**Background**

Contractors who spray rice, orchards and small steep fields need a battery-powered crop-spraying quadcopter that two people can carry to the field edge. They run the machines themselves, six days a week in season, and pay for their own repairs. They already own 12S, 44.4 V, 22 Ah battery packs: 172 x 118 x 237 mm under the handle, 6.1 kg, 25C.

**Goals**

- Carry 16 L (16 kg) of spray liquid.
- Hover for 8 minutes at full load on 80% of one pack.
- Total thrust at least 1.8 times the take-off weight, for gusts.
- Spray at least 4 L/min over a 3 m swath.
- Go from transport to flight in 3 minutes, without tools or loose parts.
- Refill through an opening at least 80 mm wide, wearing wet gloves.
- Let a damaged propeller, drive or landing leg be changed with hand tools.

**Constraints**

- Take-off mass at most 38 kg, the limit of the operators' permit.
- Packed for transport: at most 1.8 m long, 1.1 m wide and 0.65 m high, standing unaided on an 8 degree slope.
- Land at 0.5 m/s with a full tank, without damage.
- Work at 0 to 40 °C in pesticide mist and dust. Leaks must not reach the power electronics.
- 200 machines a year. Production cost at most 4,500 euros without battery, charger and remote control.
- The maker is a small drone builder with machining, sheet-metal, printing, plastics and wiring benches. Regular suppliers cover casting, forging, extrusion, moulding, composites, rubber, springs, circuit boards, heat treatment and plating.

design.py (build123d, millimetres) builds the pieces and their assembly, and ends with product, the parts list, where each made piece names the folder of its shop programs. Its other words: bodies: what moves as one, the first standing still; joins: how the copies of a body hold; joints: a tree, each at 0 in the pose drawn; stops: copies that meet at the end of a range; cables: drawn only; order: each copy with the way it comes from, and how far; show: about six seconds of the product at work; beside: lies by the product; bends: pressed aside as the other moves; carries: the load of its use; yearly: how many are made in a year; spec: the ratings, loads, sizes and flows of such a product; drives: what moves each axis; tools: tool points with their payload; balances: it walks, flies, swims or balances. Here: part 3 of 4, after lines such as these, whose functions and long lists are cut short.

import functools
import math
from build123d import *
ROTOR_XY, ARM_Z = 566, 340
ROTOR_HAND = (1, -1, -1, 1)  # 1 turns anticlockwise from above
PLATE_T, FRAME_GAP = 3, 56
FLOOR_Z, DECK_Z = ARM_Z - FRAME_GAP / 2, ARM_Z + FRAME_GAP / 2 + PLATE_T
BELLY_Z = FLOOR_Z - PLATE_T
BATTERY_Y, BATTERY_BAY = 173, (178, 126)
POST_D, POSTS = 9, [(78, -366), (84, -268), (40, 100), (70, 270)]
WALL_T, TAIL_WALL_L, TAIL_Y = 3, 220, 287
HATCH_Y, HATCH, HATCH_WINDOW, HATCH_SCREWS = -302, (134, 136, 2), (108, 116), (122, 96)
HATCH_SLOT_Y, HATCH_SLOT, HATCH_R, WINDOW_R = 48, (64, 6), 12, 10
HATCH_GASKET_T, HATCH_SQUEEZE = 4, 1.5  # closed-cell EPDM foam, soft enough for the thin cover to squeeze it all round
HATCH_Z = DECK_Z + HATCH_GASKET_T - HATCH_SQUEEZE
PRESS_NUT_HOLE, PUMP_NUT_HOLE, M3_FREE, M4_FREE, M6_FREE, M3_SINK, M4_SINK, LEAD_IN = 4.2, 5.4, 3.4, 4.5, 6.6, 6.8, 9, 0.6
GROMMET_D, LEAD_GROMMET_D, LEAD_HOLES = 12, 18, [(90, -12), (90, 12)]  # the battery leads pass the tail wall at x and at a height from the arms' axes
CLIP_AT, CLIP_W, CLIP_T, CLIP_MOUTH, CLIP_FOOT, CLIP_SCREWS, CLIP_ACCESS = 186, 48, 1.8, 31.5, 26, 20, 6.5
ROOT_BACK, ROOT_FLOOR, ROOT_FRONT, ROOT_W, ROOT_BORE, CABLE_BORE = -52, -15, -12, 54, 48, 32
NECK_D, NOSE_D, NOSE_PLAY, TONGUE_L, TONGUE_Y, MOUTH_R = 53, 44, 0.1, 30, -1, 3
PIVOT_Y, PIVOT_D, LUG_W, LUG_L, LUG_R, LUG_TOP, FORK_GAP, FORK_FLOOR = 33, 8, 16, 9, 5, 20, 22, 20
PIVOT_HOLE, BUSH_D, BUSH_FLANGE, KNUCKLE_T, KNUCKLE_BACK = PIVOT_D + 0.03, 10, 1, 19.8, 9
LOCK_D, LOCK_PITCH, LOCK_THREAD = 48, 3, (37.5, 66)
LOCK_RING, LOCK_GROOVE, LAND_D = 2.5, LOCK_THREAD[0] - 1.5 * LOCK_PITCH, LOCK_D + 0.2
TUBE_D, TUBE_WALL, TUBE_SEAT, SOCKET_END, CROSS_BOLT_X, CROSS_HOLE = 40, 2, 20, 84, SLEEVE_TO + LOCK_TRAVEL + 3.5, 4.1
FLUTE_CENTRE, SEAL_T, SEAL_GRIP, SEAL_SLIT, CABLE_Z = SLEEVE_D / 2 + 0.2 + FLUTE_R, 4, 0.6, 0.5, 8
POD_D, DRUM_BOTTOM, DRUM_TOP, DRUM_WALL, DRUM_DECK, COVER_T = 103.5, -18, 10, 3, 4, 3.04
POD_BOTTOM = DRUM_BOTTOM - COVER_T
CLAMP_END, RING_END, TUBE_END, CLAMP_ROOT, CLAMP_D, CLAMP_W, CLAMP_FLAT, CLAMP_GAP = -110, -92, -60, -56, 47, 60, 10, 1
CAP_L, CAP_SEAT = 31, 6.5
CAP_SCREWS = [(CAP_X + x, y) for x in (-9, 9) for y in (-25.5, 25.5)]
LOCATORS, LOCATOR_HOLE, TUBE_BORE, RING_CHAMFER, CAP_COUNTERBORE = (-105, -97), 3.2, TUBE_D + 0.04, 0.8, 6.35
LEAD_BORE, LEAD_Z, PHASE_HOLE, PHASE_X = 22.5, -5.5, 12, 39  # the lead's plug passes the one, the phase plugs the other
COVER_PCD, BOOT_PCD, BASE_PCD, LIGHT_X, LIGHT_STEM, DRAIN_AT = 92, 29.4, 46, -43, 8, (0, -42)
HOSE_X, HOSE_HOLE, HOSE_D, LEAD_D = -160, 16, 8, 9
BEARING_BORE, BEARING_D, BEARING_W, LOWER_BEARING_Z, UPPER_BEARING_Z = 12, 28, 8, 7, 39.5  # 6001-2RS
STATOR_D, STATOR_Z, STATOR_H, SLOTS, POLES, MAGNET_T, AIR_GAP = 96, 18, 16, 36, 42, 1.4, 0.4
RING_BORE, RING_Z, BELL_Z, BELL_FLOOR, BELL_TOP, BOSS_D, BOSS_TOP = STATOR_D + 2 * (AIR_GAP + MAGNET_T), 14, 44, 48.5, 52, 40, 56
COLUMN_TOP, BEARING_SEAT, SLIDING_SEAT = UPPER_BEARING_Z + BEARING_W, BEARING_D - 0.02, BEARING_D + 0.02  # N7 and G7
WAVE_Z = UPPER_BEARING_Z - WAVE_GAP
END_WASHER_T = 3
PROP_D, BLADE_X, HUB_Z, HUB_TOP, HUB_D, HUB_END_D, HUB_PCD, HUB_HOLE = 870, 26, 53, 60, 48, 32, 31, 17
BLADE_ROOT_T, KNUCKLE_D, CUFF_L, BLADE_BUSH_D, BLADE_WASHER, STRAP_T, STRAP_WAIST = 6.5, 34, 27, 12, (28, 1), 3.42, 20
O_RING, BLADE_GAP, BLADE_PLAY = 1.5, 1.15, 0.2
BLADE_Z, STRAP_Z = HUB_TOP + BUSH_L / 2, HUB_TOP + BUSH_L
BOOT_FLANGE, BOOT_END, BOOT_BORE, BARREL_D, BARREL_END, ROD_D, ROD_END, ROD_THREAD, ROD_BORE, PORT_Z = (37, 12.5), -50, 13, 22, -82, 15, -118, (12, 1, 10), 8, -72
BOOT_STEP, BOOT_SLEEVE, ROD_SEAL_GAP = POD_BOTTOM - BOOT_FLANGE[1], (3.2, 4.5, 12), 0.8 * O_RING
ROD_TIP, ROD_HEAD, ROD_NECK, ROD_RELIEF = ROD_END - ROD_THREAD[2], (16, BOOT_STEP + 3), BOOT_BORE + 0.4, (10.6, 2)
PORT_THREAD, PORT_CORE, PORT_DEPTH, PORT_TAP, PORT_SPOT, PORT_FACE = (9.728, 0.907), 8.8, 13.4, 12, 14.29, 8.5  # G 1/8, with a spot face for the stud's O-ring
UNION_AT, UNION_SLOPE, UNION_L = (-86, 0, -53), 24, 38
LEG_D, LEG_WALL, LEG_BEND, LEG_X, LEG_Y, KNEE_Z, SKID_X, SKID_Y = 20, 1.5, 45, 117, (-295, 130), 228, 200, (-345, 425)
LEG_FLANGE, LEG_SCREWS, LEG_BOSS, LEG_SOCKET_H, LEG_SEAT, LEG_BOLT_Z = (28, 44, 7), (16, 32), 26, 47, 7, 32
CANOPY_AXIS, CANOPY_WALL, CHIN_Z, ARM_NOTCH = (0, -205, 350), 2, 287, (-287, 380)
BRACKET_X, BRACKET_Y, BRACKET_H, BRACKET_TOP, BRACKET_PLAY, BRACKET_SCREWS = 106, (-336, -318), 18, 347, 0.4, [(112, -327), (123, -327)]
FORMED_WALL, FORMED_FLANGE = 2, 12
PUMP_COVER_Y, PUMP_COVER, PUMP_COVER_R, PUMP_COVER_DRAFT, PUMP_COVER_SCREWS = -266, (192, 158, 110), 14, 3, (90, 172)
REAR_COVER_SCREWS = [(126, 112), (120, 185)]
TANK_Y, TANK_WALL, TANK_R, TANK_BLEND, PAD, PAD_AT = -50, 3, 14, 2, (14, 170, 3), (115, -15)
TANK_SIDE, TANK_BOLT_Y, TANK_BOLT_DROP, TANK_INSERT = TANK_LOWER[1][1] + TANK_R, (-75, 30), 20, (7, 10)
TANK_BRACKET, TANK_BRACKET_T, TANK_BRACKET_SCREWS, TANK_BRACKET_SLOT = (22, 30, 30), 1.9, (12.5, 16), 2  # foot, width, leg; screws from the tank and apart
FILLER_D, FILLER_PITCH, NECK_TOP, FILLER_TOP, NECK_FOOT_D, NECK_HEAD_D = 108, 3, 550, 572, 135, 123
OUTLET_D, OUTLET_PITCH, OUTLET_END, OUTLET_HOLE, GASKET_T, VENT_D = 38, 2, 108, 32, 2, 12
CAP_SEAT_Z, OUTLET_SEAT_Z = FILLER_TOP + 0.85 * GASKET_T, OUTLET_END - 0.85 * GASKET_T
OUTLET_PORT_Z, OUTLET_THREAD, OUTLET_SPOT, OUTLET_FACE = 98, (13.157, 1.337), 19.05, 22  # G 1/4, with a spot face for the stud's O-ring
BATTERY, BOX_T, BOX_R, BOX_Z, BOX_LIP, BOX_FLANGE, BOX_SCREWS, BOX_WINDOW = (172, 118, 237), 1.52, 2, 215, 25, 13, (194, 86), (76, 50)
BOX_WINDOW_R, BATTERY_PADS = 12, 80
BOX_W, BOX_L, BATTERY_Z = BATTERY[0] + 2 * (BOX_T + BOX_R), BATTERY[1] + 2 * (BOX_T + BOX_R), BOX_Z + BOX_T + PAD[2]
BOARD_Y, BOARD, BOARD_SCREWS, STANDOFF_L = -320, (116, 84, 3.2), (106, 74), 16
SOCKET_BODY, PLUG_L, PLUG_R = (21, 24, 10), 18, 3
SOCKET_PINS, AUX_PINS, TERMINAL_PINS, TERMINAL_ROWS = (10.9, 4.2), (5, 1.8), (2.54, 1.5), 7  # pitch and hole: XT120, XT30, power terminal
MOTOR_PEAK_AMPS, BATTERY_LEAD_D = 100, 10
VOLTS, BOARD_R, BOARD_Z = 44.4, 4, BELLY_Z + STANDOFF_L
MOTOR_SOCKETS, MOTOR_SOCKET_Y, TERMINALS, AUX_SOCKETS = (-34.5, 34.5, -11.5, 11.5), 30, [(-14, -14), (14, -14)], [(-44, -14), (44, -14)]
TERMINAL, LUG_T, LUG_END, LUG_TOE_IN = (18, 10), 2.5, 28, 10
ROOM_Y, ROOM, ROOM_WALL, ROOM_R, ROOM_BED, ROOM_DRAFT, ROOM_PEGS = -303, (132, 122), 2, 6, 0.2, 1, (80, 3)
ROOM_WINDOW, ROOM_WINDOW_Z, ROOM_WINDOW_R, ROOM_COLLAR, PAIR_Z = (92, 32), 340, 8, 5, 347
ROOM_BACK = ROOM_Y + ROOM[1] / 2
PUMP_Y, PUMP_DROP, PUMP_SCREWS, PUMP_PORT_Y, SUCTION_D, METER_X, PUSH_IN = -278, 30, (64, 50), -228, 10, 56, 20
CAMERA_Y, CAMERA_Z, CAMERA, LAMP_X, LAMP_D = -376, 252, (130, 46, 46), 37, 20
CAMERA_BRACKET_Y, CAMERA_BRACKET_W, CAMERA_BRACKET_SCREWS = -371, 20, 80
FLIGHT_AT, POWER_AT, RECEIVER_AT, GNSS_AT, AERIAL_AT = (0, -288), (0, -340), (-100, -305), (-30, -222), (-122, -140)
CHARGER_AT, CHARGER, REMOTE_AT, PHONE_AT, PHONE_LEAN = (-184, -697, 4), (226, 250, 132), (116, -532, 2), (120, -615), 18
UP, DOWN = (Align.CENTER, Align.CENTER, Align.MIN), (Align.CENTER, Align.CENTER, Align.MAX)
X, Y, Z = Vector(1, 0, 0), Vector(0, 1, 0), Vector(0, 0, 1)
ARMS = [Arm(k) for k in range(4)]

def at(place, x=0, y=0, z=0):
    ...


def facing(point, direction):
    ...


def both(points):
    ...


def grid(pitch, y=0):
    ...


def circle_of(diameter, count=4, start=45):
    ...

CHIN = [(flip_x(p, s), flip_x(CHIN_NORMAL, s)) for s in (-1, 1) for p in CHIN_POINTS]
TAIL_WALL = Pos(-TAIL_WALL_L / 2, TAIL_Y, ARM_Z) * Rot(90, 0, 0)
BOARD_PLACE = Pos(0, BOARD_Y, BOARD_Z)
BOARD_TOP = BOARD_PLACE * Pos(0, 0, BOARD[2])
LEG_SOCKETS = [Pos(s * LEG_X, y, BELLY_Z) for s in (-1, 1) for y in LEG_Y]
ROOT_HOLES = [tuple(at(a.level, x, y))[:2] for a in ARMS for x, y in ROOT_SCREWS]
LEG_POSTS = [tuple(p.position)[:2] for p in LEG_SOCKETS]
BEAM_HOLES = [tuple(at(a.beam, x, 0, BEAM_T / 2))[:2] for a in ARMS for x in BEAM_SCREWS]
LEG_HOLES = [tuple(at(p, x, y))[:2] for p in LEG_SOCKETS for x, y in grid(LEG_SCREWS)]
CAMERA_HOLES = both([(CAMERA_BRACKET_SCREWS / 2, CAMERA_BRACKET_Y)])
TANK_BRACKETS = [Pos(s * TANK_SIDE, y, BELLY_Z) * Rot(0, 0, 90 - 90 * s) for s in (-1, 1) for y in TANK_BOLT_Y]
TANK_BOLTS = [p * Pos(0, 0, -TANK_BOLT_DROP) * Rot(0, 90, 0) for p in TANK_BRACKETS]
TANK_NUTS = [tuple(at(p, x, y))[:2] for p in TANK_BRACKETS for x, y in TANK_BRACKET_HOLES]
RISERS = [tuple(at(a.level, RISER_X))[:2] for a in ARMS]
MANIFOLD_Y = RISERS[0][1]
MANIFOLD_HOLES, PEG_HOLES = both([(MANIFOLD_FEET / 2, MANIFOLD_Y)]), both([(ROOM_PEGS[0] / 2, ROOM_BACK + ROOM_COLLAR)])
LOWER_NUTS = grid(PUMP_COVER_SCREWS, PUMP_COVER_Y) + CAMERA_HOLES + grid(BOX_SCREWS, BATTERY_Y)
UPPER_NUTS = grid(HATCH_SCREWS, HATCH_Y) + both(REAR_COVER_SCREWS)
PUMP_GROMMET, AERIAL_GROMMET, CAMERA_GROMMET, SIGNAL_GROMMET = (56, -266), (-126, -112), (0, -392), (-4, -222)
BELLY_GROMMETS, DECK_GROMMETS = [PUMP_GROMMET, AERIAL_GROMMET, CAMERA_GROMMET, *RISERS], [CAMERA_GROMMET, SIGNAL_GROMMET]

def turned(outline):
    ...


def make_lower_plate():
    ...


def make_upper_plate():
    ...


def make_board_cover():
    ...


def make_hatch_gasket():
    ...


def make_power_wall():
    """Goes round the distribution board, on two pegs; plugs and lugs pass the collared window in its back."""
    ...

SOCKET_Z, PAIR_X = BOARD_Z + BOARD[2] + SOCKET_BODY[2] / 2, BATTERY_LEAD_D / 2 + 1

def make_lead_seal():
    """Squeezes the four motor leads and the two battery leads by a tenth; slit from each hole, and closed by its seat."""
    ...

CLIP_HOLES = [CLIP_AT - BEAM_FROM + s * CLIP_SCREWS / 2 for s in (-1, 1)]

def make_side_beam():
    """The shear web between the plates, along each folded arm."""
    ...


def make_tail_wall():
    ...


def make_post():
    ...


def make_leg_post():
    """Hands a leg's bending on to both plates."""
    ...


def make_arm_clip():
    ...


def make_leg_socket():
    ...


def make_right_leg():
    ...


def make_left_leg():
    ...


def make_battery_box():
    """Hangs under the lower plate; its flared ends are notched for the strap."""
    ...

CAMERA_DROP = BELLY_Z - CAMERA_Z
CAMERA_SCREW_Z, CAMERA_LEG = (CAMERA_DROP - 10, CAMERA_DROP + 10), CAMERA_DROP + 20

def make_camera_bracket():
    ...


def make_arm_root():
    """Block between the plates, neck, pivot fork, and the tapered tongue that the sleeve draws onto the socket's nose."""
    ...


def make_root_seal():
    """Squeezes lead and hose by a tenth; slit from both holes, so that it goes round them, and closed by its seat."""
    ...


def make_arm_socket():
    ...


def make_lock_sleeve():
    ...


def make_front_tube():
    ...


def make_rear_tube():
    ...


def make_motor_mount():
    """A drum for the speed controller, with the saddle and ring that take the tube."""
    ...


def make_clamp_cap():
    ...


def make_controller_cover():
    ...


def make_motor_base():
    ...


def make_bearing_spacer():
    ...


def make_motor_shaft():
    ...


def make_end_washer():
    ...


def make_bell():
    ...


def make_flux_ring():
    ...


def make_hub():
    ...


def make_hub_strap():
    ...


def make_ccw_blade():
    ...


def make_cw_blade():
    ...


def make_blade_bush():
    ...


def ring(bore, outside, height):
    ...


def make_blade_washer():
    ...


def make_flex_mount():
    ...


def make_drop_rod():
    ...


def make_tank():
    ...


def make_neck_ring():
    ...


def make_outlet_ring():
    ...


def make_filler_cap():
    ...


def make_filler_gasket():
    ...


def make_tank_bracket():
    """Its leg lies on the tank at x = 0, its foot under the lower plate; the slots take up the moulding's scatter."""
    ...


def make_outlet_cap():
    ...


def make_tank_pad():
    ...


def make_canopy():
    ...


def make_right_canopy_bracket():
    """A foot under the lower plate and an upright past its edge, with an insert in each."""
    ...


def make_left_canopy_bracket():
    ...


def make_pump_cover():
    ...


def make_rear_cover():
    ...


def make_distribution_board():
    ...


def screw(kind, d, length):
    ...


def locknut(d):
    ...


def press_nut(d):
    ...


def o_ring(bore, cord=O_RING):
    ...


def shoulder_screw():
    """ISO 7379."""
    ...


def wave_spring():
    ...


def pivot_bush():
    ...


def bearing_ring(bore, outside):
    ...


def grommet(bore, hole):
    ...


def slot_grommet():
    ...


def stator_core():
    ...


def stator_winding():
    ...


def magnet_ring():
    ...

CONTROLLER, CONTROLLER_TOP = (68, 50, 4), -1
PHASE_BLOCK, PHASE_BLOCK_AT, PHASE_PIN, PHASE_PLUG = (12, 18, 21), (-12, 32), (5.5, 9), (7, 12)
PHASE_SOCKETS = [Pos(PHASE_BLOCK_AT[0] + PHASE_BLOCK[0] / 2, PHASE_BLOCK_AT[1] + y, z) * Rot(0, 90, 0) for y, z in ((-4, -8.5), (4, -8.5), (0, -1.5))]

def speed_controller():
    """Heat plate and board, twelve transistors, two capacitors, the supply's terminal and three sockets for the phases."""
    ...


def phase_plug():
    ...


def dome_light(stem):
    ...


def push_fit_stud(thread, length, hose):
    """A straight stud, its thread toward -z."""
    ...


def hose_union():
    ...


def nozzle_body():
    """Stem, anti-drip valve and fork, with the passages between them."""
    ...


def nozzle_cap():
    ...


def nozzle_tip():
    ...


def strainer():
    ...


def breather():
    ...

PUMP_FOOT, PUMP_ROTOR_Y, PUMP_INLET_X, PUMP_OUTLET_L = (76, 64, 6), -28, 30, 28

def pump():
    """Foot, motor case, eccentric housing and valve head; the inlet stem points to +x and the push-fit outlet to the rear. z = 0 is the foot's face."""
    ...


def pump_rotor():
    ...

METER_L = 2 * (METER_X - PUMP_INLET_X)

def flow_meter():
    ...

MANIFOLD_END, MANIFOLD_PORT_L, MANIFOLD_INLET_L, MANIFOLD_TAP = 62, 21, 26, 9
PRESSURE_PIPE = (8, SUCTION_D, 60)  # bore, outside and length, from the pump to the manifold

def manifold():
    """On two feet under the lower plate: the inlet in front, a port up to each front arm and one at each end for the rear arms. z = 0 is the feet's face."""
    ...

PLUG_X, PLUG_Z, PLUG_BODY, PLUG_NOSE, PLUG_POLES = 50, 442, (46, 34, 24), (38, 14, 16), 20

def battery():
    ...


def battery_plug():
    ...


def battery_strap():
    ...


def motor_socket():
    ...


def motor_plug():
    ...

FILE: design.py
def aux_socket():
    with BuildPart() as socket:
        Box(10.2, 5.2, 9, align=UP)
        with Locations((0, 0, 9)):
            Box(8.6, 3.6, 6, align=DOWN, mode=Mode.SUBTRACT)
    return socket.part


def aux_plug():
    with BuildPart() as plug:
        Box(10.2, 5.2, 6, align=UP)
        Box(8.64, 3.64, 6, align=DOWN)
    return plug.part


TERMINAL_PIN = 1.15  # square: its corners cut into the plated hole


def terminal():
    with BuildPart() as block:
        Box(TERMINAL[0], TERMINAL[0], TERMINAL[1], align=UP)
        Cylinder(4, TERMINAL[1], align=UP, mode=Mode.SUBTRACT)
        with GridLocations(TERMINAL_PINS[0], TERMINAL_PINS[0], TERMINAL_ROWS, TERMINAL_ROWS):
            Box(TERMINAL_PIN, TERMINAL_PIN, BOARD[2] + 0.3, align=DOWN)
    return block.part


def ring_lug():
    with BuildPart() as lug:
        with BuildSketch():
            Circle(8)
            Rectangle(10, 16, align=(Align.CENTER, Align.MIN))
            Circle(4.2, mode=Mode.SUBTRACT)
        extrude(amount=LUG_T)
        with Locations(Pos(0, LUG_END, BATTERY_LEAD_D / 2 + 0.5) * Rot(-90, 0, 0)):
            Cylinder(BATTERY_LEAD_D / 2 - 0.2, 16, align=DOWN)
    return lug.part


FLIGHT, POWER, RECEIVER, GNSS_H = (72, 48, 20), (53, 40, 14), (32, 46, 12), 108


def module(size):
    with BuildPart() as case:
        Box(*size, align=UP)
        fillet(case.edges().filter_by(Axis.Z), 3)
        chamfer(case.edges().group_by(Axis.Z)[-1], 1)
    return case.part


def gnss():
    """Stands high under the canopy's ridge, where the battery leads add some 2 uT to the level field in hover."""
    return turned([(0, 0), (11, 0), (11, 3), (4, 3), (4, GNSS_H), (20, GNSS_H), (20, GNSS_H + 13, 5), (0, GNSS_H + 13)])


def aerial():
    with BuildPart() as part:
        Cylinder(5, 44, align=DOWN)
        with Locations(Pos(0, 0, -39) * Rot(0, -92, 0)):
            add(turned([(0, 0), (3.5, 0), (3.5, 22), (2.5, 24), (2.5, 84, 1), (0, 84)]))
        Cylinder(1.5, 9, align=DOWN, mode=Mode.SUBTRACT)
    return part.part


LAMP_Z = -5


def camera():
    """The housing, with the lens between the two lamps and a chin below them."""
    with BuildPart() as unit:
        Box(*CAMERA)
        fillet(unit.edges().filter_by(Axis.Y), 4)
        with Locations((0, 4, -CAMERA[2] / 2)):
            Box(88, CAMERA[1] - 10, 20, align=DOWN)
        fillet(unit.edges().filter_by(Axis.Y).group_by(Axis.Z)[0], 5)
        with Locations(*[Pos(x, -CAMERA[1] / 2, LAMP_Z) * Rot(90, 0, 0) for x in (-LAMP_X, LAMP_X)]):
            Cylinder(LAMP_D / 2 + 2.5, 2, align=UP)
            Cylinder(LAMP_D / 2, 6, mode=Mode.SUBTRACT)
        with Locations(Pos(0, -CAMERA[1] / 2, LAMP_Z) * Rot(90, 0, 0)):
            add(ring(11, 16, 1.5))
        with Locations(*[Pos(s * CAMERA[0] / 2, CAMERA_BRACKET_Y - CAMERA_Y, CAMERA_DROP - z) * Rot(0, 90, 0) for s in (-1, 1) for z in CAMERA_SCREW_Z]):
            Cylinder(1.5, 14, mode=Mode.SUBTRACT)
    return unit.part


def lamp():
    return turned([(0, -3), (LAMP_D / 2, -3), (LAMP_D / 2, 2, 1.5), (0, 2)])


PANEL_FOOT, PANEL_SLOPE, CHARGER_SOCKET, DISPLAY = 63, 28, (82, 46), (67, 40, 1)
PANEL = Pos(0, 0, PANEL_FOOT) * Rot(90 - PANEL_SLOPE, 0, 0)
DISPLAYS = [PANEL * Pos(x, 44, 0) for x in (-42, 42)]
CHARGER_SOCKETS = [Pos(s * CHARGER_SOCKET[0], 0, CHARGER_SOCKET[1]) * Rot(90, 0, 0) for s in (-1, 1)]
CHARGER_SCREWS = [(-78, y) for y in (42, 100, 195, 240)]


def charger():
    """Sheet case with a screwed lid and a strap handle; the sloping panel has a frame round each display, knobs, keys and balance sockets."""
    w, depth, h = CHARGER
    with BuildPart() as case:
        Box(w, depth, h, align=(Align.CENTER, Align.MIN, Align.MIN))
        chamfer(case.edges().filter_by(Axis.Y).group_by(Axis.Z)[-1], 15)
        fillet(case.edges().filter_by(Axis.Y).group_by(Axis.Z)[0], 8)
        split(bisect_by=Plane(PANEL), keep=Keep.BOTTOM)
        with Locations((0, 0, PANEL_FOOT - 2)):
            Box(w, 2, 1, mode=Mode.SUBTRACT)
        with BuildPart() as handle:
            with BuildSketch(Plane.YZ):
                with Locations((depth / 2 + 10, h)):
                    RectangleRounded(150, 62, 30)
                    RectangleRounded(120, 32, 15, mode=Mode.SUBTRACT)
            extrude(amount=16, both=True)
            fillet(handle.faces().filter_by(Plane.YZ).edges(), 7)
        with BuildPart() as feet:
            with Locations(*[(0, depth / 2 + 10 + y, h) for y in (-68, 68)]):
                Box(36, 34, 10, align=UP)
            fillet(feet.edges().filter_by(Axis.Z), 10)
        with Locations(*[(x, y, h) for x, y in CHARGER_SCREWS], *[facing((s * w / 2, y, z), X * s) for s in (-1, 1) for y in (14, depth - 14) for z in (18, PANEL_FOOT + 12)]):
            add(turned([(0, 0), (3, 0), (3, 1.6, 0.8), (0, 1.6)]))
        with Locations(*DISPLAYS):
            Box(DISPLAY[0] + 5, DISPLAY[1] + 5, 1.5, align=UP)
            Box(*DISPLAY[:2], 1.5, align=UP, mode=Mode.SUBTRACT)
        with Locations(*[PANEL * Pos(x, 44, 0) for x in (-98, 98)]):
            add(turned([(0, 0), (13, 0), (13, 2), (11, 2), (11, 9, 1.5), (0, 9)]))
        with Locations(*[PANEL * Pos(x, 13, 0) for x in (-58, -26, 26, 58)]):
            Box(17, 13, 1.5, align=UP)
        with Locations(*[PANEL * Pos(x, 12, 0) for x in (-101, 101)]):
            Box(13, 6, 8, align=DOWN, mode=Mode.SUBTRACT)
        with Locations(Pos(0, 0, 16) * Rot(90, 0, 0)):
            with GridLocations(50, 7, 4, 3):
                Box(42, 3, 4, mode=Mode.SUBTRACT)
    return case.part


def charger_display():
    with BuildPart() as glass:
        Box(*DISPLAY, align=UP)
    return glass.part


def charger_socket():
    with BuildPart() as socket:
        with BuildSketch():
            SlotOverall(40, 18)
            with Locations((-10, 0), (10, 0)):
                Circle(5, mode=Mode.SUBTRACT)
        extrude(amount=4)
    return socket.part


REMOTE_T, REMOTE_H, PHONE = 46, 136, (74, 8, 164)
PHONE_PLACE = Pos(PHONE_AT[0] - REMOTE_AT[0], PHONE_AT[1] - REMOTE_AT[1], 3) * Rot(-PHONE_LEAN, 0, 0)


def remote():
    """Twin-stick transmitter with two aerials, standing on its grips and its phone holder."""
    with BuildPart() as unit:
        with BuildSketch(Plane.XZ) as outline:
            right = [(50, 8), (58, 0), (104, 0), (120, 40), (126, 112), (90, REMOTE_H)]
            Polygon(*right, *[(-x, z) for x, z in right[::-1]], align=None)
            fillet(outline.vertices(), 9)
        extrude(amount=-REMOTE_T)
        fillet(unit.faces().filter_by(Plane.XZ).edges(), 6)
        with Locations(*[(x, REMOTE_T - 14, REMOTE_H - 2) for x in (-48, 48)]):
            add(turned([(0, 0), (6.5, 0), (6.5, 50), (3.5, 172, 1.5), (0, 172)]))
        with Locations(*[(x, 14, REMOTE_H - 2) for x in (-78, 78)]):
            add(turned([(0, 0), (4.5, 0), (4.5, 6), (2, 6), (2.5, 16), (0, 16)]))
        with Locations(*[(x, 14, REMOTE_H - 2) for x in (69, 87)]):  # cheeks that guard the motor switch
            Box(3, 18, 20, align=UP)
        with Locations(*[Pos(x, 0, 86) * Rot(90, 0, 0) for x in (-92, 92)]):
            add(turned([(0, 0), (22, 0), (20, 3), (3, 5), (3, 18), (6, 18), (6, 27), (0, 27)]))
        with Locations(*[Pos(x, 0, 104) * Rot(90, 0, 0) for x in (-56, 56)]):
            add(turned([(0, 0), (7, 0), (7, 2), (4, 2), (4, 5), (1.5, 5), (2, 16, 0.8), (0, 16)]))
        with Locations(*[Pos(x, 0, z) * Rot(90, 0, 0) for x, z in both([(76, 38), (102, 42), (96, 22)]) + [(78, 15)]]):
            Cylinder(5.5, 2, align=UP)
        with Locations(PHONE_PLACE):
            Box(PHONE[0] + 2, 5, PHONE[2] + 20, align=(Align.CENTER, Align.MIN, Align.MIN))
            with Locations((0, 5, -1.2), (0, 5, PHONE[2] + 12)):
                Box(PHONE[0] + 2, PHONE[1] + 5, 13.2, align=(Align.CENTER, Align.MAX, Align.MIN))
            with Locations((0, -PHONE[1], PHONE[2] + 16)):
                Box(14, 2, 10, align=(Align.CENTER, Align.MAX, Align.MAX))
        with Locations((0, 4, 112)):
            Box(30, 46, 16, align=(Align.CENTER, Align.MAX, Align.MIN))
    return unit.part


def phone():
    with BuildPart() as slab:
        Box(*PHONE, align=(Align.CENTER, Align.MAX, Align.MIN))
        fillet(slab.edges().filter_by(Axis.Y), 7)
    return slab.part


# ================================================================ Where each copy stands

FLIP = Rot(180, 0, 0)
SIDES = (-1, 1)


def on(points, z, turn=Location()):
    return [Pos(x, y, z) * turn for x, y in points]


def each(frame, *places):
    """Copies on all four arms, arm by arm."""
    return [getattr(a, frame) * p for a in ARMS for p in places or [Location()]]


def on_blades(*heights):
    return [b * Pos(0, 0, z) for a in ARMS for b in a.blades for z in heights]


TANK, PUMP, CAMERA_PLACE = Pos(0, TANK_Y, 0), Pos(0, PUMP_Y, BELLY_Z), Pos(0, CAMERA_Y, CAMERA_Z)
HATCH_TOP = HATCH_Z + HATCH[2]
CHARGER_PLACE, REMOTE_PLACE = (Pos(x, y, 0) * Rot(0, 0, turn) for x, y, turn in (CHARGER_AT, REMOTE_AT))
UNION = Pos(UNION_AT) * Rot(0, 90 + UNION_SLOPE, 0)
BEARINGS = each("pod", Pos(0, 0, LOWER_BEARING_Z), Pos(0, 0, UPPER_BEARING_Z))
LUGS = [BOARD_TOP * Pos(x, y, TERMINAL[1]) * Rot(0, 0, math.copysign(LUG_TOE_IN, x)) for x, y in TERMINALS]
BATTERY_PLUG = Pos(PLUG_X, BATTERY_Y + BATTERY[1] / 2, PLUG_Z)
AS_DRAWN = [Location()]

PLACES = {
    "Lower plate": [Pos(0, 0, BELLY_Z)],
    "Upper plate": [Pos(0, 0, DECK_Z - PLATE_T)],
    "Lower press nut": on(LOWER_NUTS, FLOOR_Z),
    "Upper press nut": on(UPPER_NUTS, DECK_Z - PLATE_T, FLIP),
    "Grommet": on(BELLY_GROMMETS, BELLY_Z) + on(DECK_GROMMETS, DECK_Z - PLATE_T),
    "Lead grommet": [facing((x, TAIL_Y - WALL_T, ARM_Z + z), Y) for x, z in LEAD_HOLES],
    "Post": on(both(POSTS), FLOOR_Z),
    "Arm root": each("hinge"),
    "Root seal": each("level", Pos(ROOT_BACK + 2, 0, 0) * Plane.YZ.location),
    "Lower frame screw": on(ROOT_HOLES + both(POSTS), BELLY_Z, FLIP),
    "Upper frame screw": on(ROOT_HOLES + both(POSTS), DECK_Z),
    "Side beam": each("beam"),
    "Lower beam screw": on(BEAM_HOLES, BELLY_Z, FLIP),
    "Upper beam screw": on(BEAM_HOLES, DECK_Z - 0.04),
    "Tail wall": [TAIL_WALL],
    "Status light": [facing((0, TAIL_Y, ARM_Z), Y)],
    "Arm clip": each("clip"),
    "Clip screw": each("beam", *[Pos(x, 0, -CLIP_T) * FLIP for x in CLIP_HOLES]),
    "Leg post": on(LEG_POSTS, FLOOR_Z),
    "Leg post bolt": on(LEG_POSTS, BELLY_Z - LEG_SEAT, FLIP),
    "Leg post screw": on(LEG_POSTS, DECK_Z - 0.02),
    "Leg socket": LEG_SOCKETS,
    "Leg socket screw": on(LEG_HOLES, FLOOR_Z),
    "Left leg": AS_DRAWN,
    "Right leg": AS_DRAWN,
    "Leg bolt": [facing((s * (LEG_X - LEG_BOSS / 2), y, BELLY_Z - LEG_BOLT_Z), -X * s) for s in SIDES for y in LEG_Y],
    "Leg nut": [facing((s * (LEG_X + LEG_BOSS / 2), y, BELLY_Z - LEG_BOLT_Z), X * s) for s in SIDES for y in LEG_Y],
    "Arm socket": each("hinge"),
    "Pivot bush": each("pivot", Pos(0, 0, KNUCKLE_T / 2), Pos(0, 0, -KNUCKLE_T / 2) * FLIP),
    "Pivot bolt": each("pivot", Pos(0, 0, LUG_TOP)),
    "Pivot nut": each("pivot", Pos(0, 0, -LUG_TOP) * FLIP),
    "Lock ring": each("level", facing(X * (LOCK_GROOVE + LOCK_THREAD[0]) / 2, X)),
    "Lock sleeve": each("level"),
    "Front tube": [a.level for a in ARMS[:2]],
    "Rear tube": [a.level for a in ARMS[2:]],

    "Cross bolt": each("hinge", Pos(CROSS_BOLT_X, -NOSE_D / 2, 0) * Rot(90, 0, 0)),
    "Cross nut": each("hinge", Pos(CROSS_BOLT_X, NOSE_D / 2, 0) * Rot(-90, 0, 0)),
    "Motor mount": each("pod"),
    "Clamp cap": each("pod"),
    "Clamp screw": each("pod", *on(CAP_SCREWS, CAP_SEAT)),
    "Locating screw": each("pod", *[facing((x, s * CLAMP_D / 2, 0), Y * s) for s in SIDES for x in LOCATORS]),
    "Controller cover": each("pod", Pos(0, 0, POD_BOTTOM)),
    "Controller cover screw": each("pod", *on(circle_of(COVER_PCD), POD_BOTTOM, FLIP)),
    "Speed controller": each("pod"),
    "Phase plug": each("pod", *PHASE_SOCKETS),
    "Arm light": each("pod", Pos(LIGHT_X, 0, POD_BOTTOM) * FLIP),
    "Motor base": each("pod"),
    "Base screw": each("pod", *on(circle_of(BASE_PCD), DRUM_TOP - DRUM_DECK, FLIP)),
    "Stator": each("pod"),
    "Winding": each("pod"),
    "Bearing outer ring": BEARINGS,
    "Bearing inner ring": BEARINGS,
    "Wave spring": each("pod", Pos(0, 0, WAVE_Z)),
    "Bearing spacer": each("rotor"),
    "Shim": each("rotor", Pos(0, 0, COLUMN_TOP)),
    "Motor shaft": each("rotor"),
    "End washer": each("rotor"),
    "End screw": each("rotor", Pos(0, 0, LOWER_BEARING_Z - END_WASHER_T) * FLIP),
    "Bell": each("rotor"),
    "Flux ring": each("rotor"),
    "Magnet ring": each("rotor"),
    "Hub": each("rotor"),
    "Hub screw": each("rotor", *on(circle_of(HUB_PCD), HUB_TOP - 0.04)),
    "Blade washer": on_blades(HUB_TOP, STRAP_Z - BLADE_GAP),
    "Blade ring": on_blades(HUB_TOP + BLADE_GAP / 2, STRAP_Z - BLADE_GAP / 2),
    "CCW blade": [b * Pos(0, 0, BLADE_Z) for a in ARMS if ROTOR_HAND[a.k] > 0 for b in a.blades],
    "CW blade": [b * Pos(0, 0, BLADE_Z) for a in ARMS if ROTOR_HAND[a.k] < 0 for b in a.blades],
    "Blade bush": on_blades(BLADE_Z),
    "Hub strap": each("rotor", Pos(0, 0, STRAP_Z)),
    "Blade bolt": on_blades(STRAP_Z + STRAP_T),
    "Flex mount": each("pod"),
    "Flex mount sleeve": each("pod", *on(circle_of(BOOT_PCD, 2, 90), POD_BOTTOM, FLIP)),
    "Flex mount washer": each("pod", *on(circle_of(BOOT_PCD, 2, 90), POD_BOTTOM - BOOT_SLEEVE[2], FLIP)),
    "Flex mount screw": each("pod", *on(circle_of(BOOT_PCD, 2, 90), POD_BOTTOM - BOOT_SLEEVE[2] - 0.5, FLIP)),
    "Rod seal": each("pod", Pos(0, 0, ROD_TIP - ROD_SEAL_GAP / 2)),
    "Drop rod": each("pod"),
    "Rod fitting": each("pod", facing((-PORT_FACE, 0, PORT_Z), -X)),
    "Hose union": each("pod", UNION),
    "Union collet": each("pod", *[UNION * turn * Pos(0, 0, UNION_L / 2 - 3) for turn in (Location(), FLIP)]),
    "Nozzle body": each("nozzle"),
    "Nozzle cap": [jet for a in ARMS for jet in a.jets],
    "Nozzle tip": [jet for a in ARMS for jet in a.jets],
    "Tank": AS_DRAWN,
    "Tank pad": on(both([PAD_AT]), DECK_Z),
    "Tank insert": TANK_BOLTS,
    "Tank bracket": TANK_BRACKETS,
    "Tank bolt": [p * Pos(0, 0, TANK_BRACKET_T) for p in TANK_BOLTS],
    "Tank bracket nut": on(TANK_NUTS, FLOOR_Z),
    "Tank bracket screw": on(TANK_NUTS, BELLY_Z - TANK_BRACKET_T, FLIP),
    "Filler gasket": [TANK * Pos(0, 0, FILLER_TOP - 0.075 * GASKET_T)],
    "Neck ring": [TANK],
    "Outlet ring": [TANK],
    "Filler cap": [TANK],
    "Breather": [TANK * Pos(0, 0, CAP_SEAT_Z + 5)],
    "Strainer": [TANK * Pos(0, 0, OUTLET_SEAT_Z - 0.075 * GASKET_T)],
    "Outlet cap": [TANK],
    "Outlet fitting": [TANK * facing((0, OUTLET_FACE, OUTLET_PORT_Z), Y)],
    "Pump": [PUMP],
    "Pump rotor": [PUMP * facing((0, PUMP_ROTOR_Y, -PUMP_DROP), -Y)],
    "Pump nut": on(grid(PUMP_SCREWS, PUMP_Y), FLOOR_Z),
    "Pump screw": on(grid(PUMP_SCREWS, PUMP_Y), BELLY_Z - PUMP_FOOT[2], FLIP),
    "Flow meter": [Pos(METER_X, PUMP_PORT_Y, BELLY_Z)],
    "Pressure pipe": [facing((0, PUMP_PORT_Y + PUMP_OUTLET_L - PUSH_IN, BELLY_Z - PUMP_DROP), Y)],
    "Manifold": [Pos(0, MANIFOLD_Y, BELLY_Z)],
    "Manifold screw": on(MANIFOLD_HOLES, FLOOR_Z),
    "Pump cover": [Pos(0, PUMP_COVER_Y, BELLY_Z)],
    "Pump cover screw": on(grid(PUMP_COVER_SCREWS, PUMP_COVER_Y), BELLY_Z - FORMED_WALL, FLIP),
    "Camera bracket": [Pos(0, CAMERA_BRACKET_Y, BELLY_Z)],
    "Camera bracket screw": on(CAMERA_HOLES, BELLY_Z - BOX_T, FLIP),
    "Camera": [CAMERA_PLACE],
    "Camera lamp": [CAMERA_PLACE * facing((s * LAMP_X, -CAMERA[1] / 2, LAMP_Z), -Y) for s in SIDES],
    "Camera screw": [facing((s * (CAMERA[0] / 2 + BOX_T), CAMERA_BRACKET_Y, BELLY_Z - z), X * s) for s in SIDES for z in CAMERA_SCREW_Z],
    "Standoff": on(grid(BOARD_SCREWS, BOARD_Y), BELLY_Z),
    "Distribution board": [BOARD_PLACE],
    "Board screw": on(grid(BOARD_SCREWS, BOARD_Y), BOARD_Z + BOARD[2]),
    "Motor socket": [BOARD_TOP * Pos(x, MOTOR_SOCKET_Y, 0) for x in MOTOR_SOCKETS],
    "Motor plug": [BOARD_TOP * Pos(x, MOTOR_SOCKET_Y + SOCKET_BODY[1] / 2, SOCKET_BODY[2] / 2) for x in MOTOR_SOCKETS],
    "Aux socket": [BOARD_TOP * p for p in on(AUX_SOCKETS, 0)],
    "Aux plug": [BOARD_TOP * p for p in on(AUX_SOCKETS, 9)],
    "Terminal": [BOARD_TOP * p for p in on(TERMINALS, 0)],
    "Ring lug": LUGS,
    "Terminal washer": [p * Pos(0, 0, LUG_T) for p in LUGS],
    "Terminal screw": [p * Pos(0, 0, LUG_T + 0.5) for p in LUGS],
    "Power wall": [Pos(0, ROOM_Y, FLOOR_Z)],
    "Lead seal": [Pos(0, ROOM_BACK + (ROOM_COLLAR + SEAL_T) / 2, ROOM_WINDOW_Z) * Rot(90, 0, 0)],
    "Hatch gasket": [Pos(0, HATCH_Y, (DECK_Z + HATCH_Z - HATCH_GASKET_T) / 2)],
    "Board cover": [Pos(0, HATCH_Y, HATCH_Z)],
    "Slot grommet": [Pos(0, HATCH_Y + HATCH_SLOT_Y, HATCH_Z)],
    "Board cover screw": on(grid(HATCH_SCREWS, HATCH_Y), HATCH_TOP),
    "Flight controller": on([FLIGHT_AT], HATCH_TOP),
    "Power module": on([POWER_AT], HATCH_TOP),
    "Receiver": on([RECEIVER_AT], DECK_Z),
    "Satellite antenna": on([GNSS_AT], DECK_Z),
    "Aerial": on([AERIAL_AT], BELLY_Z),
    "Aerial screw": on([AERIAL_AT], FLOOR_Z),
    "Battery box": [Pos(0, BATTERY_Y, BOX_Z)],
    "Battery box screw": on(grid(BOX_SCREWS, BATTERY_Y), BELLY_Z - BOX_T, FLIP),
    "Battery pad": on([(0, BATTERY_Y + s * BATTERY_PADS / 2) for s in SIDES], BOX_Z + BOX_T, Rot(0, 0, 90)),
    "Battery": [Pos(0, BATTERY_Y, BATTERY_Z)],
    "Battery strap": [Pos(0, BATTERY_Y, BOX_Z)],
    "Battery plug": [BATTERY_PLUG],
    "Rear cover": [Pos(0, 0, DECK_Z)],
    "Rear cover screw": on(both(REAR_COVER_SCREWS), DECK_Z + FORMED_WALL),
    "Left canopy bracket": AS_DRAWN,
    "Right canopy bracket": AS_DRAWN,
    "Canopy bracket screw": on(both(BRACKET_SCREWS), FLOOR_Z),
    "Canopy insert": [facing(p - n * CANOPY_WALL, n) for p, n in CHIN],
    "Canopy": AS_DRAWN,
    "Canopy screw": [facing(p, n) for p, n in CHIN],
    "Charger": [CHARGER_PLACE],
    "Charger display": [CHARGER_PLACE * p for p in DISPLAYS],
    "Charger socket": [CHARGER_PLACE * p for p in CHARGER_SOCKETS],
    "Remote": [REMOTE_PLACE],
    "Phone": [REMOTE_PLACE * PHONE_PLACE * Pos(0, 0, 12)],
}


def copies(name, shape):
    return [place * shape for place in PLACES[name]]


if __name__ == "__main__":
    assembly = Compound(children=[
        *copies("Lower plate", make_lower_plate()),  # Lower plate
        *copies("Upper plate", make_upper_plate()),  # Upper plate
        *copies("Lower press nut", press_nut(3)),  # Lower press nut
        *copies("Upper press nut", press_nut(3)),  # Upper press nut
        *copies("Grommet", grommet(HOSE_D, GROMMET_D)),  # Grommet
        *copies("Lead grommet", grommet(BATTERY_LEAD_D, LEAD_GROMMET_D)),  # Lead grommet
        *copies("Post", make_post()),  # Post
        *copies("Arm root", make_arm_root()),  # Arm root
        *copies("Root seal", make_root_seal()),  # Root seal
        *copies("Lower frame screw", screw("button", 4, 10)),  # Lower frame screw
        *copies("Upper frame screw", screw("button", 4, 10)),  # Upper frame screw
        *copies("Side beam", make_side_beam()),  # Side beam
        *copies("Lower beam screw", screw("button", 3, 10)),  # Lower beam screw
        *copies("Upper beam screw", screw("sunk", 3, 10)),  # Upper beam screw
        *copies("Tail wall", make_tail_wall()),  # Tail wall
        *copies("Status light", dome_light(GROMMET_D - 0.2)),  # Status light
        *copies("Arm clip", make_arm_clip()),  # Arm clip
        *copies("Clip screw", screw("button", 3, 6)),  # Clip screw
        *copies("Leg post", make_leg_post()),  # Leg post
        *copies("Leg post bolt", screw("cap", 6, 20)),  # Leg post bolt
        *copies("Leg post screw", screw("sunk", 4, 10)),  # Leg post screw
        *copies("Leg socket", make_leg_socket()),  # Leg socket
        *copies("Leg socket screw", screw("button", 4, 10)),  # Leg socket screw
        *copies("Left leg", make_left_leg()),  # Left leg
        *copies("Right leg", make_right_leg()),  # Right leg
        *copies("Leg bolt", screw("cap", 4, 35)),  # Leg bolt
        *copies("Leg nut", locknut(4)),  # Leg nut
        *copies("Arm socket", make_arm_socket()),  # Arm socket
        *copies("Pivot bush", pivot_bush()),  # Pivot bush
        *copies("Pivot bolt", shoulder_screw()),  # Pivot bolt
        *copies("Pivot nut", locknut(6)),  # Pivot nut
        *copies("Lock ring", o_ring(NOSE_D, LOCK_RING)),  # Lock ring
        *copies("Lock sleeve", make_lock_sleeve()),  # Lock sleeve
        *copies("Front tube", make_front_tube()),  # Front tube
        *copies("Rear tube", make_rear_tube()),  # Rear tube
        *copies("Cross bolt", screw("cap", 4, 50)),  # Cross bolt
        *copies("Cross nut", locknut(4)),  # Cross nut
        *copies("Motor mount", make_motor_mount()),  # Motor mount
        *copies("Clamp cap", make_clamp_cap()),  # Clamp cap
        *copies("Clamp screw", screw("cap", 3, 12)),  # Clamp screw
        *copies("Locating screw", screw("button", 3, 6)),  # Locating screw
        *copies("Controller cover", make_controller_cover()),  # Controller cover
        *copies("Controller cover screw", screw("button", 3, 8)),  # Controller cover screw
        *copies("Speed controller", speed_controller()),  # Speed controller
        *copies("Phase plug", phase_plug()),  # Phase plug
        *copies("Arm light", dome_light(LIGHT_STEM)),  # Arm light
        *copies("Motor base", make_motor_base()),  # Motor base
        *copies("Base screw", screw("cap", 4, 10)),  # Base screw
        *copies("Stator", stator_core()),  # Stator
        *copies("Winding", stator_winding()),  # Winding
        *copies("Bearing outer ring", bearing_ring(17.2, BEARING_D)),  # Bearing outer ring
        *copies("Bearing inner ring", bearing_ring(BEARING_BORE, 17.1)),  # Bearing inner ring
        *copies("Wave spring", wave_spring()),  # Wave spring
        *copies("Bearing spacer", make_bearing_spacer()),  # Bearing spacer
        *copies("Shim", ring(BEARING_BORE + 0.1, 17, BELL_FLOOR - COLUMN_TOP)),  # Shim
        *copies("Motor shaft", make_motor_shaft()),  # Motor shaft
        *copies("End washer", make_end_washer()),  # End washer
        *copies("End screw", screw("button", 5, 12)),  # End screw
        *copies("Bell", make_bell()),  # Bell
        *copies("Flux ring", make_flux_ring()),  # Flux ring
        *copies("Magnet ring", magnet_ring()),  # Magnet ring
        *copies("Hub", make_hub()),  # Hub
        *copies("Hub screw", screw("sunk", 3, 10)),  # Hub screw
        *copies("Blade washer", make_blade_washer()),  # Blade washer
        *copies("Blade ring", o_ring(BLADE_BUSH_D)),  # Blade ring
        *copies("CCW blade", make_ccw_blade()),  # CCW blade
        *copies("CW blade", make_cw_blade()),  # CW blade
        *copies("Blade bush", make_blade_bush()),  # Blade bush
        *copies("Hub strap", make_hub_strap()),  # Hub strap
        *copies("Blade bolt", screw("cap", 6, 18)),  # Blade bolt
        *copies("Flex mount", make_flex_mount()),  # Flex mount
        *copies("Flex mount sleeve", ring(*BOOT_SLEEVE)),  # Flex mount sleeve
        *copies("Flex mount washer", ring(3.2, 7, 0.5)),  # Flex mount washer
        *copies("Flex mount screw", screw("cap", 3, 16)),  # Flex mount screw
        *copies("Drop rod", make_drop_rod()),  # Drop rod
        *copies("Rod seal", o_ring(ROD_BORE)),  # Rod seal
        *copies("Rod fitting", push_fit_stud(PORT_THREAD[0], 6, HOSE_D)),  # Rod fitting
        *copies("Hose union", hose_union()),  # Hose union
        *copies("Union collet", ring(HOSE_D, 13, 3)),  # Union collet
        *copies("Nozzle body", nozzle_body()),  # Nozzle body
        *copies("Nozzle cap", nozzle_cap()),  # Nozzle cap
        *copies("Nozzle tip", nozzle_tip()),  # Nozzle tip
        *copies("Tank", make_tank()),  # Tank
        *copies("Tank pad", make_tank_pad()),  # Tank pad
        *copies("Tank insert", turned([(3, -TANK_INSERT[1]), (TANK_INSERT[0] / 2, -TANK_INSERT[1]), (TANK_INSERT[0] / 2, 0), (3, 0)])),  # Tank insert
        *copies("Tank bracket", make_tank_bracket()),  # Tank bracket
        *copies("Tank bolt", screw("button", 6, 10)),  # Tank bolt
        *copies("Tank bracket nut", press_nut(4)),  # Tank bracket nut
        *copies("Tank bracket screw", screw("button", 4, 8)),  # Tank bracket screw
        *copies("Filler gasket", make_filler_gasket()),  # Filler gasket
        *copies("Neck ring", make_neck_ring()),  # Neck ring
        *copies("Outlet ring", make_outlet_ring()),  # Outlet ring
        *copies("Filler cap", make_filler_cap()),  # Filler cap
        *copies("Breather", breather()),  # Breather
        *copies("Strainer", strainer()),  # Strainer
        *copies("Outlet cap", make_outlet_cap()),  # Outlet cap
        *copies("Outlet fitting", push_fit_stud(OUTLET_THREAD[0], 8, SUCTION_D)),  # Outlet fitting
        *copies("Pump", pump()),  # Pump
        *copies("Pump rotor", pump_rotor()),  # Pump rotor
        *copies("Pump nut", press_nut(4)),  # Pump nut
        *copies("Pump screw", screw("button", 4, 12)),  # Pump screw
        *copies("Flow meter", flow_meter()),  # Flow meter
        *copies("Pressure pipe", ring(*PRESSURE_PIPE)),  # Pressure pipe
        *copies("Manifold", manifold()),  # Manifold
        *copies("Manifold screw", screw("button", 3, 10)),  # Manifold screw
        *copies("Pump cover", make_pump_cover()),  # Pump cover
        *copies("Pump cover screw", screw("button", 3, 8)),  # Pump cover screw
        *copies("Camera bracket", make_camera_bracket()),  # Camera bracket
        *copies("Camera bracket screw", screw("button", 3, 8)),  # Camera bracket screw
        *copies("Camera", camera()),  # Camera
        *copies("Camera lamp", lamp()),  # Camera lamp
        *copies("Camera screw", screw("button", 3, 6)),  # Camera screw
        *copies("Standoff", ring(3, PRESS_NUT_HOLE, STANDOFF_L)),  # Standoff
        *copies("Distribution board", make_distribution_board()),  # Distribution board
        *copies("Board screw", screw("button", 3, 8)),  # Board screw
        *copies("Motor socket", motor_socket()),  # Motor socket
        *copies("Motor plug", motor_plug()),  # Motor plug
        *copies("Aux socket", aux_socket()),  # Aux socket
        *copies("Aux plug", aux_plug()),  # Aux plug
        *copies("Terminal", terminal()),  # Terminal
        *copies("Ring lug", ring_lug()),  # Ring lug
        *copies("Terminal washer", ring(8.4, 16, 0.5)),  # Terminal washer
        *copies("Terminal screw", screw("button", 8, 12)),  # Terminal screw
        *copies("Power wall", make_power_wall()),  # Power wall
        *copies("Lead seal", make_lead_seal()),  # Lead seal
        *copies("Hatch gasket", make_hatch_gasket()),  # Hatch gasket
        *copies("Board cover", make_board_cover()),  # Board cover
        *copies("Slot grommet", slot_grommet()),  # Slot grommet
        *copies("Board cover screw", screw("button", 3, 10)),  # Board cover screw
        *copies("Flight controller", module(FLIGHT)),  # Flight controller
        *copies("Power module", module(POWER)),  # Power module
        *copies("Receiver", module(RECEIVER)),  # Receiver
        *copies("Satellite antenna", gnss()),  # Satellite antenna
        *copies("Aerial", aerial()),  # Aerial
        *copies("Aerial screw", screw("button", 3, 10)),  # Aerial screw
        *copies("Battery box", make_battery_box()),  # Battery box
        *copies("Battery box screw", screw("button", 3, 8)),  # Battery box screw
        *copies("Battery pad", make_tank_pad()),  # Battery pad
        *copies("Battery", battery()),  # Battery
        *copies("Battery strap", battery_strap()),  # Battery strap
        *copies("Battery plug", battery_plug()),  # Battery plug
        *copies("Rear cover", make_rear_cover()),  # Rear cover
        *copies("Rear cover screw", screw("button", 3, 8)),  # Rear cover screw
        *copies("Left canopy bracket", make_left_canopy_bracket()),  # Left canopy bracket
        *copies("Right canopy bracket", make_right_canopy_bracket()),  # Right canopy bracket
        *copies("Canopy bracket screw", screw("tapping", 2.9, 9.5)),  # Canopy bracket screw
        *copies("Canopy insert", turned([(1.5, -4), (2, -4), (2, 0), (1.5, 0)])),  # Canopy insert
        *copies("Canopy", make_canopy()),  # Canopy
        *copies("Canopy screw", screw("button", 3, 8)),  # Canopy screw
        *copies("Charger", charger()),  # Charger
        *copies("Charger display", charger_display()),  # Charger display
        *copies("Charger socket", charger_socket()),  # Charger socket
        *copies("Remote", remote()),  # Remote
        *copies("Phone", phone()),  # Phone
    ])


# ================================================================ Cables and hoses

def cable(d, finish, *stops):
    """A cable by its corners, each a point on the frame or (body, point); the corners are rounded to four diameters where there is room."""
    bodies, points = zip(*[(s[0], Vector(s[1])) if isinstance(s, tuple) and isinstance(s[0], str) else ("frame", Vector(s)) for s in stops])
    ways = [(b - a).normalized() for a, b in zip(points, points[1:])]
    wanted = [0, *(4 * d * math.tan(math.radians(u.get_angle(v) / 2)) for u, v in zip(ways, ways[1:])), 0]
    room = [min(1, 0.96 * (b - a).length / max(p + q, 1e-6)) for a, b, p, q in zip(points, points[1:], wanted, wanted[1:])]
    through = [(bodies[0], points[0], ways[0])]
    for k in range(1, len(points) - 1):
        setback = wanted[k] * min(room[k - 1], room[k])
        through += [(bodies[k], points[k] - ways[k - 1] * setback, ways[k - 1]), (bodies[k], points[k] + ways[k] * setback, ways[k])] if setback > 0.5 else [(bodies[k], points[k], ways[k])]
    through.append((bodies[-1], points[-1], ways[-1]))
    return {"d": d, "finish": finish, "through": [[body, [round(v, 2) for v in p], [round(v, 3) for v in u]] for body, p, u in through]}


PLUG_END_Y = BOARD_Y + MOTOR_SOCKET_Y + SOCKET_BODY[1] / 2 + PLUG_L
SLOT_Y, PIPE_Z, LEAD_RUN_Z, LOW_RUN_Z = HATCH_Y + HATCH_SLOT_Y, BELLY_Z - PUMP_DROP, ARM_Z + CABLE_Z, 324
WIRE, RED_WIRE, HOSE = "black rubber", "red rubber", "#e4e6e8 plastic"
TANK_LANE = [(68, -142), (105, -105)]  # round the tank's front corner, between the plates


def lead_to_root(a):
    """From its plug through the lead seal into an arm root; the rear ones pass low along the side of the tank."""
    s, x, (riser_x, riser_y) = a.side, MOTOR_SOCKETS[a.k], RISERS[a.k]
    if a.rear:
        run = [(x, -215, SOCKET_Z), (x, TANK_LANE[0][1], LOW_RUN_Z), *[(s * u, v, LOW_RUN_Z) for u, v in TANK_LANE], (riser_x, -76, LOW_RUN_Z), (riser_x, -36, LEAD_RUN_Z), (riser_x, riser_y, LEAD_RUN_Z)]
    else:
        run = [(x, -227, SOCKET_Z), (s * 20, -200, LEAD_RUN_Z - 5), at(a.level, -116, 0, CABLE_Z)]
    return [(x, PLUG_END_Y, SOCKET_Z), *run, at(a.level, ROOT_FRONT - 8, 0, CABLE_Z)]


def hose_to_root(a):
    """From the manifold up through the lower plate into an arm root."""
    s, (x, y) = a.side, RISERS[a.k]
    below = [(s * (MANIFOLD_END - 2 * HOSE_D), MANIFOLD_Y, PIPE_Z), (s * 82, MANIFOLD_Y, PIPE_Z), (x, -100, PIPE_Z), (x, y, PIPE_Z)] if a.rear else [(x, y, PIPE_Z + MANIFOLD_PORT_L - 2 * HOSE_D)]
    return [*below, (x, y, ARM_Z - CABLE_Z), at(a.level, ROOT_BACK - 12, 0, -CABLE_Z), at(a.level, ROOT_FRONT - 8, 0, -CABLE_Z)]


TWIST_FROM, TWIST_SHORT, TWIST_TURNS, TWIST_R = 96, 200, 3, 12.6


def through_tube(a, z):
    """The hose is heat-set to a spiral and the lead lies in its turns: pulled, they give 75 mm, of which the fold takes 55, and the spiral draws both back."""
    corners_, reach = 4 * TWIST_TURNS, math.copysign(TWIST_R * math.sqrt(2), z)
    step = (a.reach - TWIST_SHORT - TWIST_FROM) / corners_
    coil = [(TWIST_FROM + (k + 0.5) * step, *point) for k, point in enumerate(circle_of(2 * reach, start=135) * TWIST_TURNS)]
    for k in (0, -1):
        coil[k] = (coil[k][0], 0.8 * coil[k][1], 0.8 * coil[k][2])
    return [(f"{a.name} arm", at(a.level, *p)) for p in [(TUBE_SEAT + 5, 0, z), (CROSS_BOLT_X - 2, 0, z), *coil]]


def phase_wire(a, k):
    """Lies round the drum; drawn straight, it lets the controller hang 40 mm below the rim while it is plugged in."""
    socket, x = PHASE_SOCKETS[k], PHASE_X + (-3.6, 3.6, 0)[k]
    end = at(socket, z=PHASE_PLUG[1])
    return cable(3.5, RED_WIRE, *[(f"{a.name} arm", at(a.pod, *p)) for p in ((x, 0, STATOR_Z - 4), (x, 0, end.Z), (x - 19, end.Y, end.Z), end)])


def arm_lines(a):
    body, x = f"{a.name} arm", MOTOR_SOCKETS[a.k]
    pod = lambda *p: (body, at(a.pod, *p))
    union = [at(a.pod * UNION, z=s * 3) for s in SIDES]
    slope = math.tan(math.radians(UNION_SLOPE))
    knee = (HOSE_X - 19 - UNION_AT[2] - slope * UNION_AT[0]) / (1 - slope)
    return [
        cable(LEAD_D, WIRE, *lead_to_root(a), *through_tube(a, CABLE_Z), pod(HOSE_X - 17, 0, 10), pod(HOSE_X + 16, 0, 10), pod(CLAMP_END + 10, 0, LEAD_Z), pod(-CONTROLLER[0] / 2 - 2, 0, LEAD_Z - 1)),
        *[phase_wire(a, k) for k in range(3)],
        cable(1.5, WIRE, pod(-CONTROLLER[0] / 2 - 2, 0, -13), pod(LIGHT_X, 0, -13), pod(LIGHT_X, 0, DRUM_BOTTOM)),
        signal(x / 2, (x + a.side * 7, PLUG_END_Y, SOCKET_Z + 3), (x + a.side * 7, SLOT_Y + 2, SOCKET_Z + 3), (x + a.side * 7, SLOT_Y + 2, SOCKET_Z + 19), (x / 2, SLOT_Y, SOCKET_Z + 30)),
        cable(HOSE_D, HOSE, *hose_to_root(a), *through_tube(a, -CABLE_Z), pod(HOSE_X - 17, 0, -2), pod(knee, 0, HOSE_X - 19 - knee), (body, union[0])),
        cable(HOSE_D, HOSE, (body, union[1]), pod(UNION_AT[0] + (UNION_AT[2] - PORT_Z) / slope, 0, PORT_Z), pod(-PORT_FACE - 4, 0, PORT_Z))]


def signal(x, *stops):
    """A signal lead that rises through the board cover's slot at x into the back of the flight controller."""
    return cable(2, WIRE, *stops, (x, SLOT_Y, HATCH_TOP + 10), (x, FLIGHT_AT[1] + FLIGHT[1] / 2, HATCH_TOP + 10))


def battery_lead(k, finish):
    """The two leads lie against each other, so that their fields cancel; behind the tail wall they hang in a free loop, and the plug can be laid aside."""
    s, (x, z) = SIDES[k], LEAD_HOLES[k]
    run_z, loop_y, pole = 350 + s * (BATTERY_LEAD_D + 0.4) / 2, TAIL_Y + 59 - 7 * s, at(BATTERY_PLUG, s * PLUG_POLES / 2, PLUG_BODY[1])
    lug = [at(LUGS[k], 0, y, BATTERY_LEAD_D / 2 + 0.5) for y in (LUG_END, LUG_END + 18)]
    return cable(BATTERY_LEAD_D, finish, *lug, (s * PAIR_X, SLOT_Y - 8, PAIR_Z), (s * PAIR_X, -215, PAIR_Z), (s * 3, TANK_LANE[0][1], run_z), *[(u, v, run_z) for u, v in TANK_LANE],
                 (104, 100, run_z), (101, 200, run_z), (x, TAIL_Y - 30, ARM_Z + z), (x, loop_y, ARM_Z + z), (pole.X, loop_y, pole.Z), pole)

def cables():
    flight_z, flight_back, receiver_z = HATCH_TOP + 8, FLIGHT_AT[1] + FLIGHT[1] / 2, DECK_Z + 8
    (ax, ay), (gx, gy), (hx, hy), (cx, cy), (sx, sy), (rx, ry) = AUX_SOCKETS[1], PUMP_GROMMET, AERIAL_GROMMET, CAMERA_GROMMET, SIGNAL_GROMMET, RECEIVER_AT
    aux_y, aux_z = BOARD_Y + ay, BOARD_Z + BOARD[2] + 15
    return [
        *[line for a in ARMS for line in arm_lines(a)],
        battery_lead(0, RED_WIRE), battery_lead(1, WIRE),
        cable(3.5, RED_WIRE, (-ax, aux_y, aux_z), (-ax, aux_y, 358), (-28, SLOT_Y, 358), (-28, SLOT_Y, 398), (-54, SLOT_Y - 18, 398), (-50, POWER_AT[1], flight_z), (-POWER[0] / 2, POWER_AT[1], flight_z)),
        cable(3, WIRE, (POWER[0] / 2, POWER_AT[1], flight_z), (50, POWER_AT[1], flight_z), (50, FLIGHT_AT[1] - 12, flight_z), (FLIGHT[0] / 2, FLIGHT_AT[1] - 12, flight_z)),
        cable(3.5, WIRE, (ax, aux_y, aux_z), (ax, aux_y, 358), (gx, gy - 2, 358), (gx, gy - 2, PIPE_Z), (26, gy - 2, PIPE_Z)),
        signal(23, (26, gy + 2, PIPE_Z + 5), (gx - 1.5, gy + 2, PIPE_Z + 5), (gx - 1.5, gy + 2, 358), (23, SLOT_Y, 364)),
        signal(27, (METER_X + 6, PUMP_PORT_Y - 15, PIPE_Z + 12), (gx + 1.5, gy + 2, PIPE_Z + 12), (gx + 1.5, gy + 2, 362), (27, SLOT_Y, 367)),
        cable(2, WIRE, (0, TAIL_Y - WALL_T, ARM_Z), (0, 255, ARM_Z), (-103, 250, 358), (-103, -108, 358), (-66, -146, 358), (sx + 1.5, -196, 358), (sx + 1.5, sy, 358), (sx + 1.5, sy, flight_z + 6), (-11, flight_back, flight_z + 6)),
        cable(2.5, WIRE, (GNSS_AT[0], GNSS_AT[1] - 4, flight_z + 9), (-22, flight_back + 16, flight_z + 9), (-22, flight_back, flight_z + 9)),
        cable(2.5, WIRE, (rx + RECEIVER[0] / 2, ry + 8, receiver_z), (-FLIGHT[0] / 2, FLIGHT_AT[1] - 9, flight_z)),
        cable(2, WIRE, (AERIAL_AT[0], AERIAL_AT[1] + 5, BELLY_Z - 14), (hx, hy, BELLY_Z - 14), (hx, hy, 362), (-100, -118, 362), (sx - 1.5, -198, 362), (sx - 1.5, sy, 362), (sx - 1.5, sy, receiver_z + 4),
              (-20, sy - 18, receiver_z + 4), (rx, sy - 18, receiver_z), (rx, ry + RECEIVER[1] / 2, receiver_z)),
        cable(2, WIRE, (cx, cy, CAMERA_Z + CAMERA[2] / 2), (cx, cy, receiver_z + 4), (-60, cy + 12, receiver_z), (rx, ry - 42, receiver_z), (rx, ry - RECEIVER[1] / 2, receiver_z)),
        cable(SUCTION_D, HOSE, (0, TANK_Y + OUTLET_FACE + 4, OUTLET_PORT_Z), (0, 104, OUTLET_PORT_Z), (40, 104, 170), (114, 100, 178), (114, -130, 168), (136, PUMP_PORT_Y, 190),
              (136, PUMP_PORT_Y, PIPE_Z), (METER_X + METER_L / 2 - PUSH_IN, PUMP_PORT_Y, PIPE_Z))]


# ================================================================ Product

def made(material, finish, folder, **more):
    return {"folder": folder, "material": material, "finish": finish, **more}


def bought(name, finish=None, grams=None, **more):
    return {"bought": name, **({"finish": finish} if finish else {}), **({"grams": grams} if grams else {}), **more}


def thread(d, pitch, start, end, male=False):
    return {"male": male, "d": d, "pitch": pitch, "from": list(start), "to": list(end)}


AL6061, AL7075, AL5052, LAMINATE = "aluminium 6061-T6", "aluminium 7075-T6", "aluminium 5052-H32", "phenolic laminate"
GLASS_PLATE, GLASS_TUBE = "G10 laminate", "filament-wound GRP"
ANODISED, CARBON, BLACK, ORANGE, WHITE, BLADE_GREY = "#202124 anodised", "#2e2f35 plastic", "#1a1b1d plastic", "#f2680c plastic", "#e9eaee plastic", "#383a44 plastic"
STEEL, DARK_STEEL, BLACK_PAINT, YELLOW = "stainless steel", "blackened steel", "#202124 paint", "#e8b820 plastic"
NOZZLE = "twin flat-fan nozzle with anti-drip valve, bayonet caps and 110-015 tips"
STATOR = "wound stator 9616, 36 slots, 105 rpm/V, 52 V 100 A"
PUMP_UNIT = "brushless motor with diaphragm pump head and controller, 48 V 120 W, 5 L/min, 3.5 bar, IP67"
CAMERA_UNIT, CHARGER_UNIT, UNION_UNIT = "flight camera with two LED lamps, 12 V 6 W", "two-channel 12S balance charger", "push-fit hose union 8 mm"

PIECES = {
    "Lower plate": made(GLASS_PLATE, CARBON, "lower_plate"),
    "Upper plate": made(GLASS_PLATE, CARBON, "upper_plate"),
    "Board cover": made(LAMINATE, CARBON, "board_cover"),
    "Hatch gasket": made("foam", "black rubber", "hatch_gasket"),
    "Power wall": made("ASA", BLACK, "power_wall"),
    "Lead seal": made("rubber EPDM", "black rubber", "lead_seal"),
    "Post": made(AL6061, ANODISED, "post"),
    "Side beam": made(AL6061, ANODISED, "side_beam"),
    "Tail wall": made("ASA", BLACK, "tail_wall"),
    "Arm clip": made("PA6-GF30", BLACK, "arm_clip", flexible=True),
    "Leg post": made(AL6061, ANODISED, "leg_post"),
    "Leg socket": made(AL6061, ANODISED, "leg_socket"),
    "Left leg": made(AL6061, ANODISED, "left_leg"),
    "Right leg": made(AL6061, ANODISED, "right_leg"),
    "Arm root": made(AL7075, ANODISED, "arm_root"),
    "Root seal": made("rubber EPDM", "black rubber", "root_seal"),
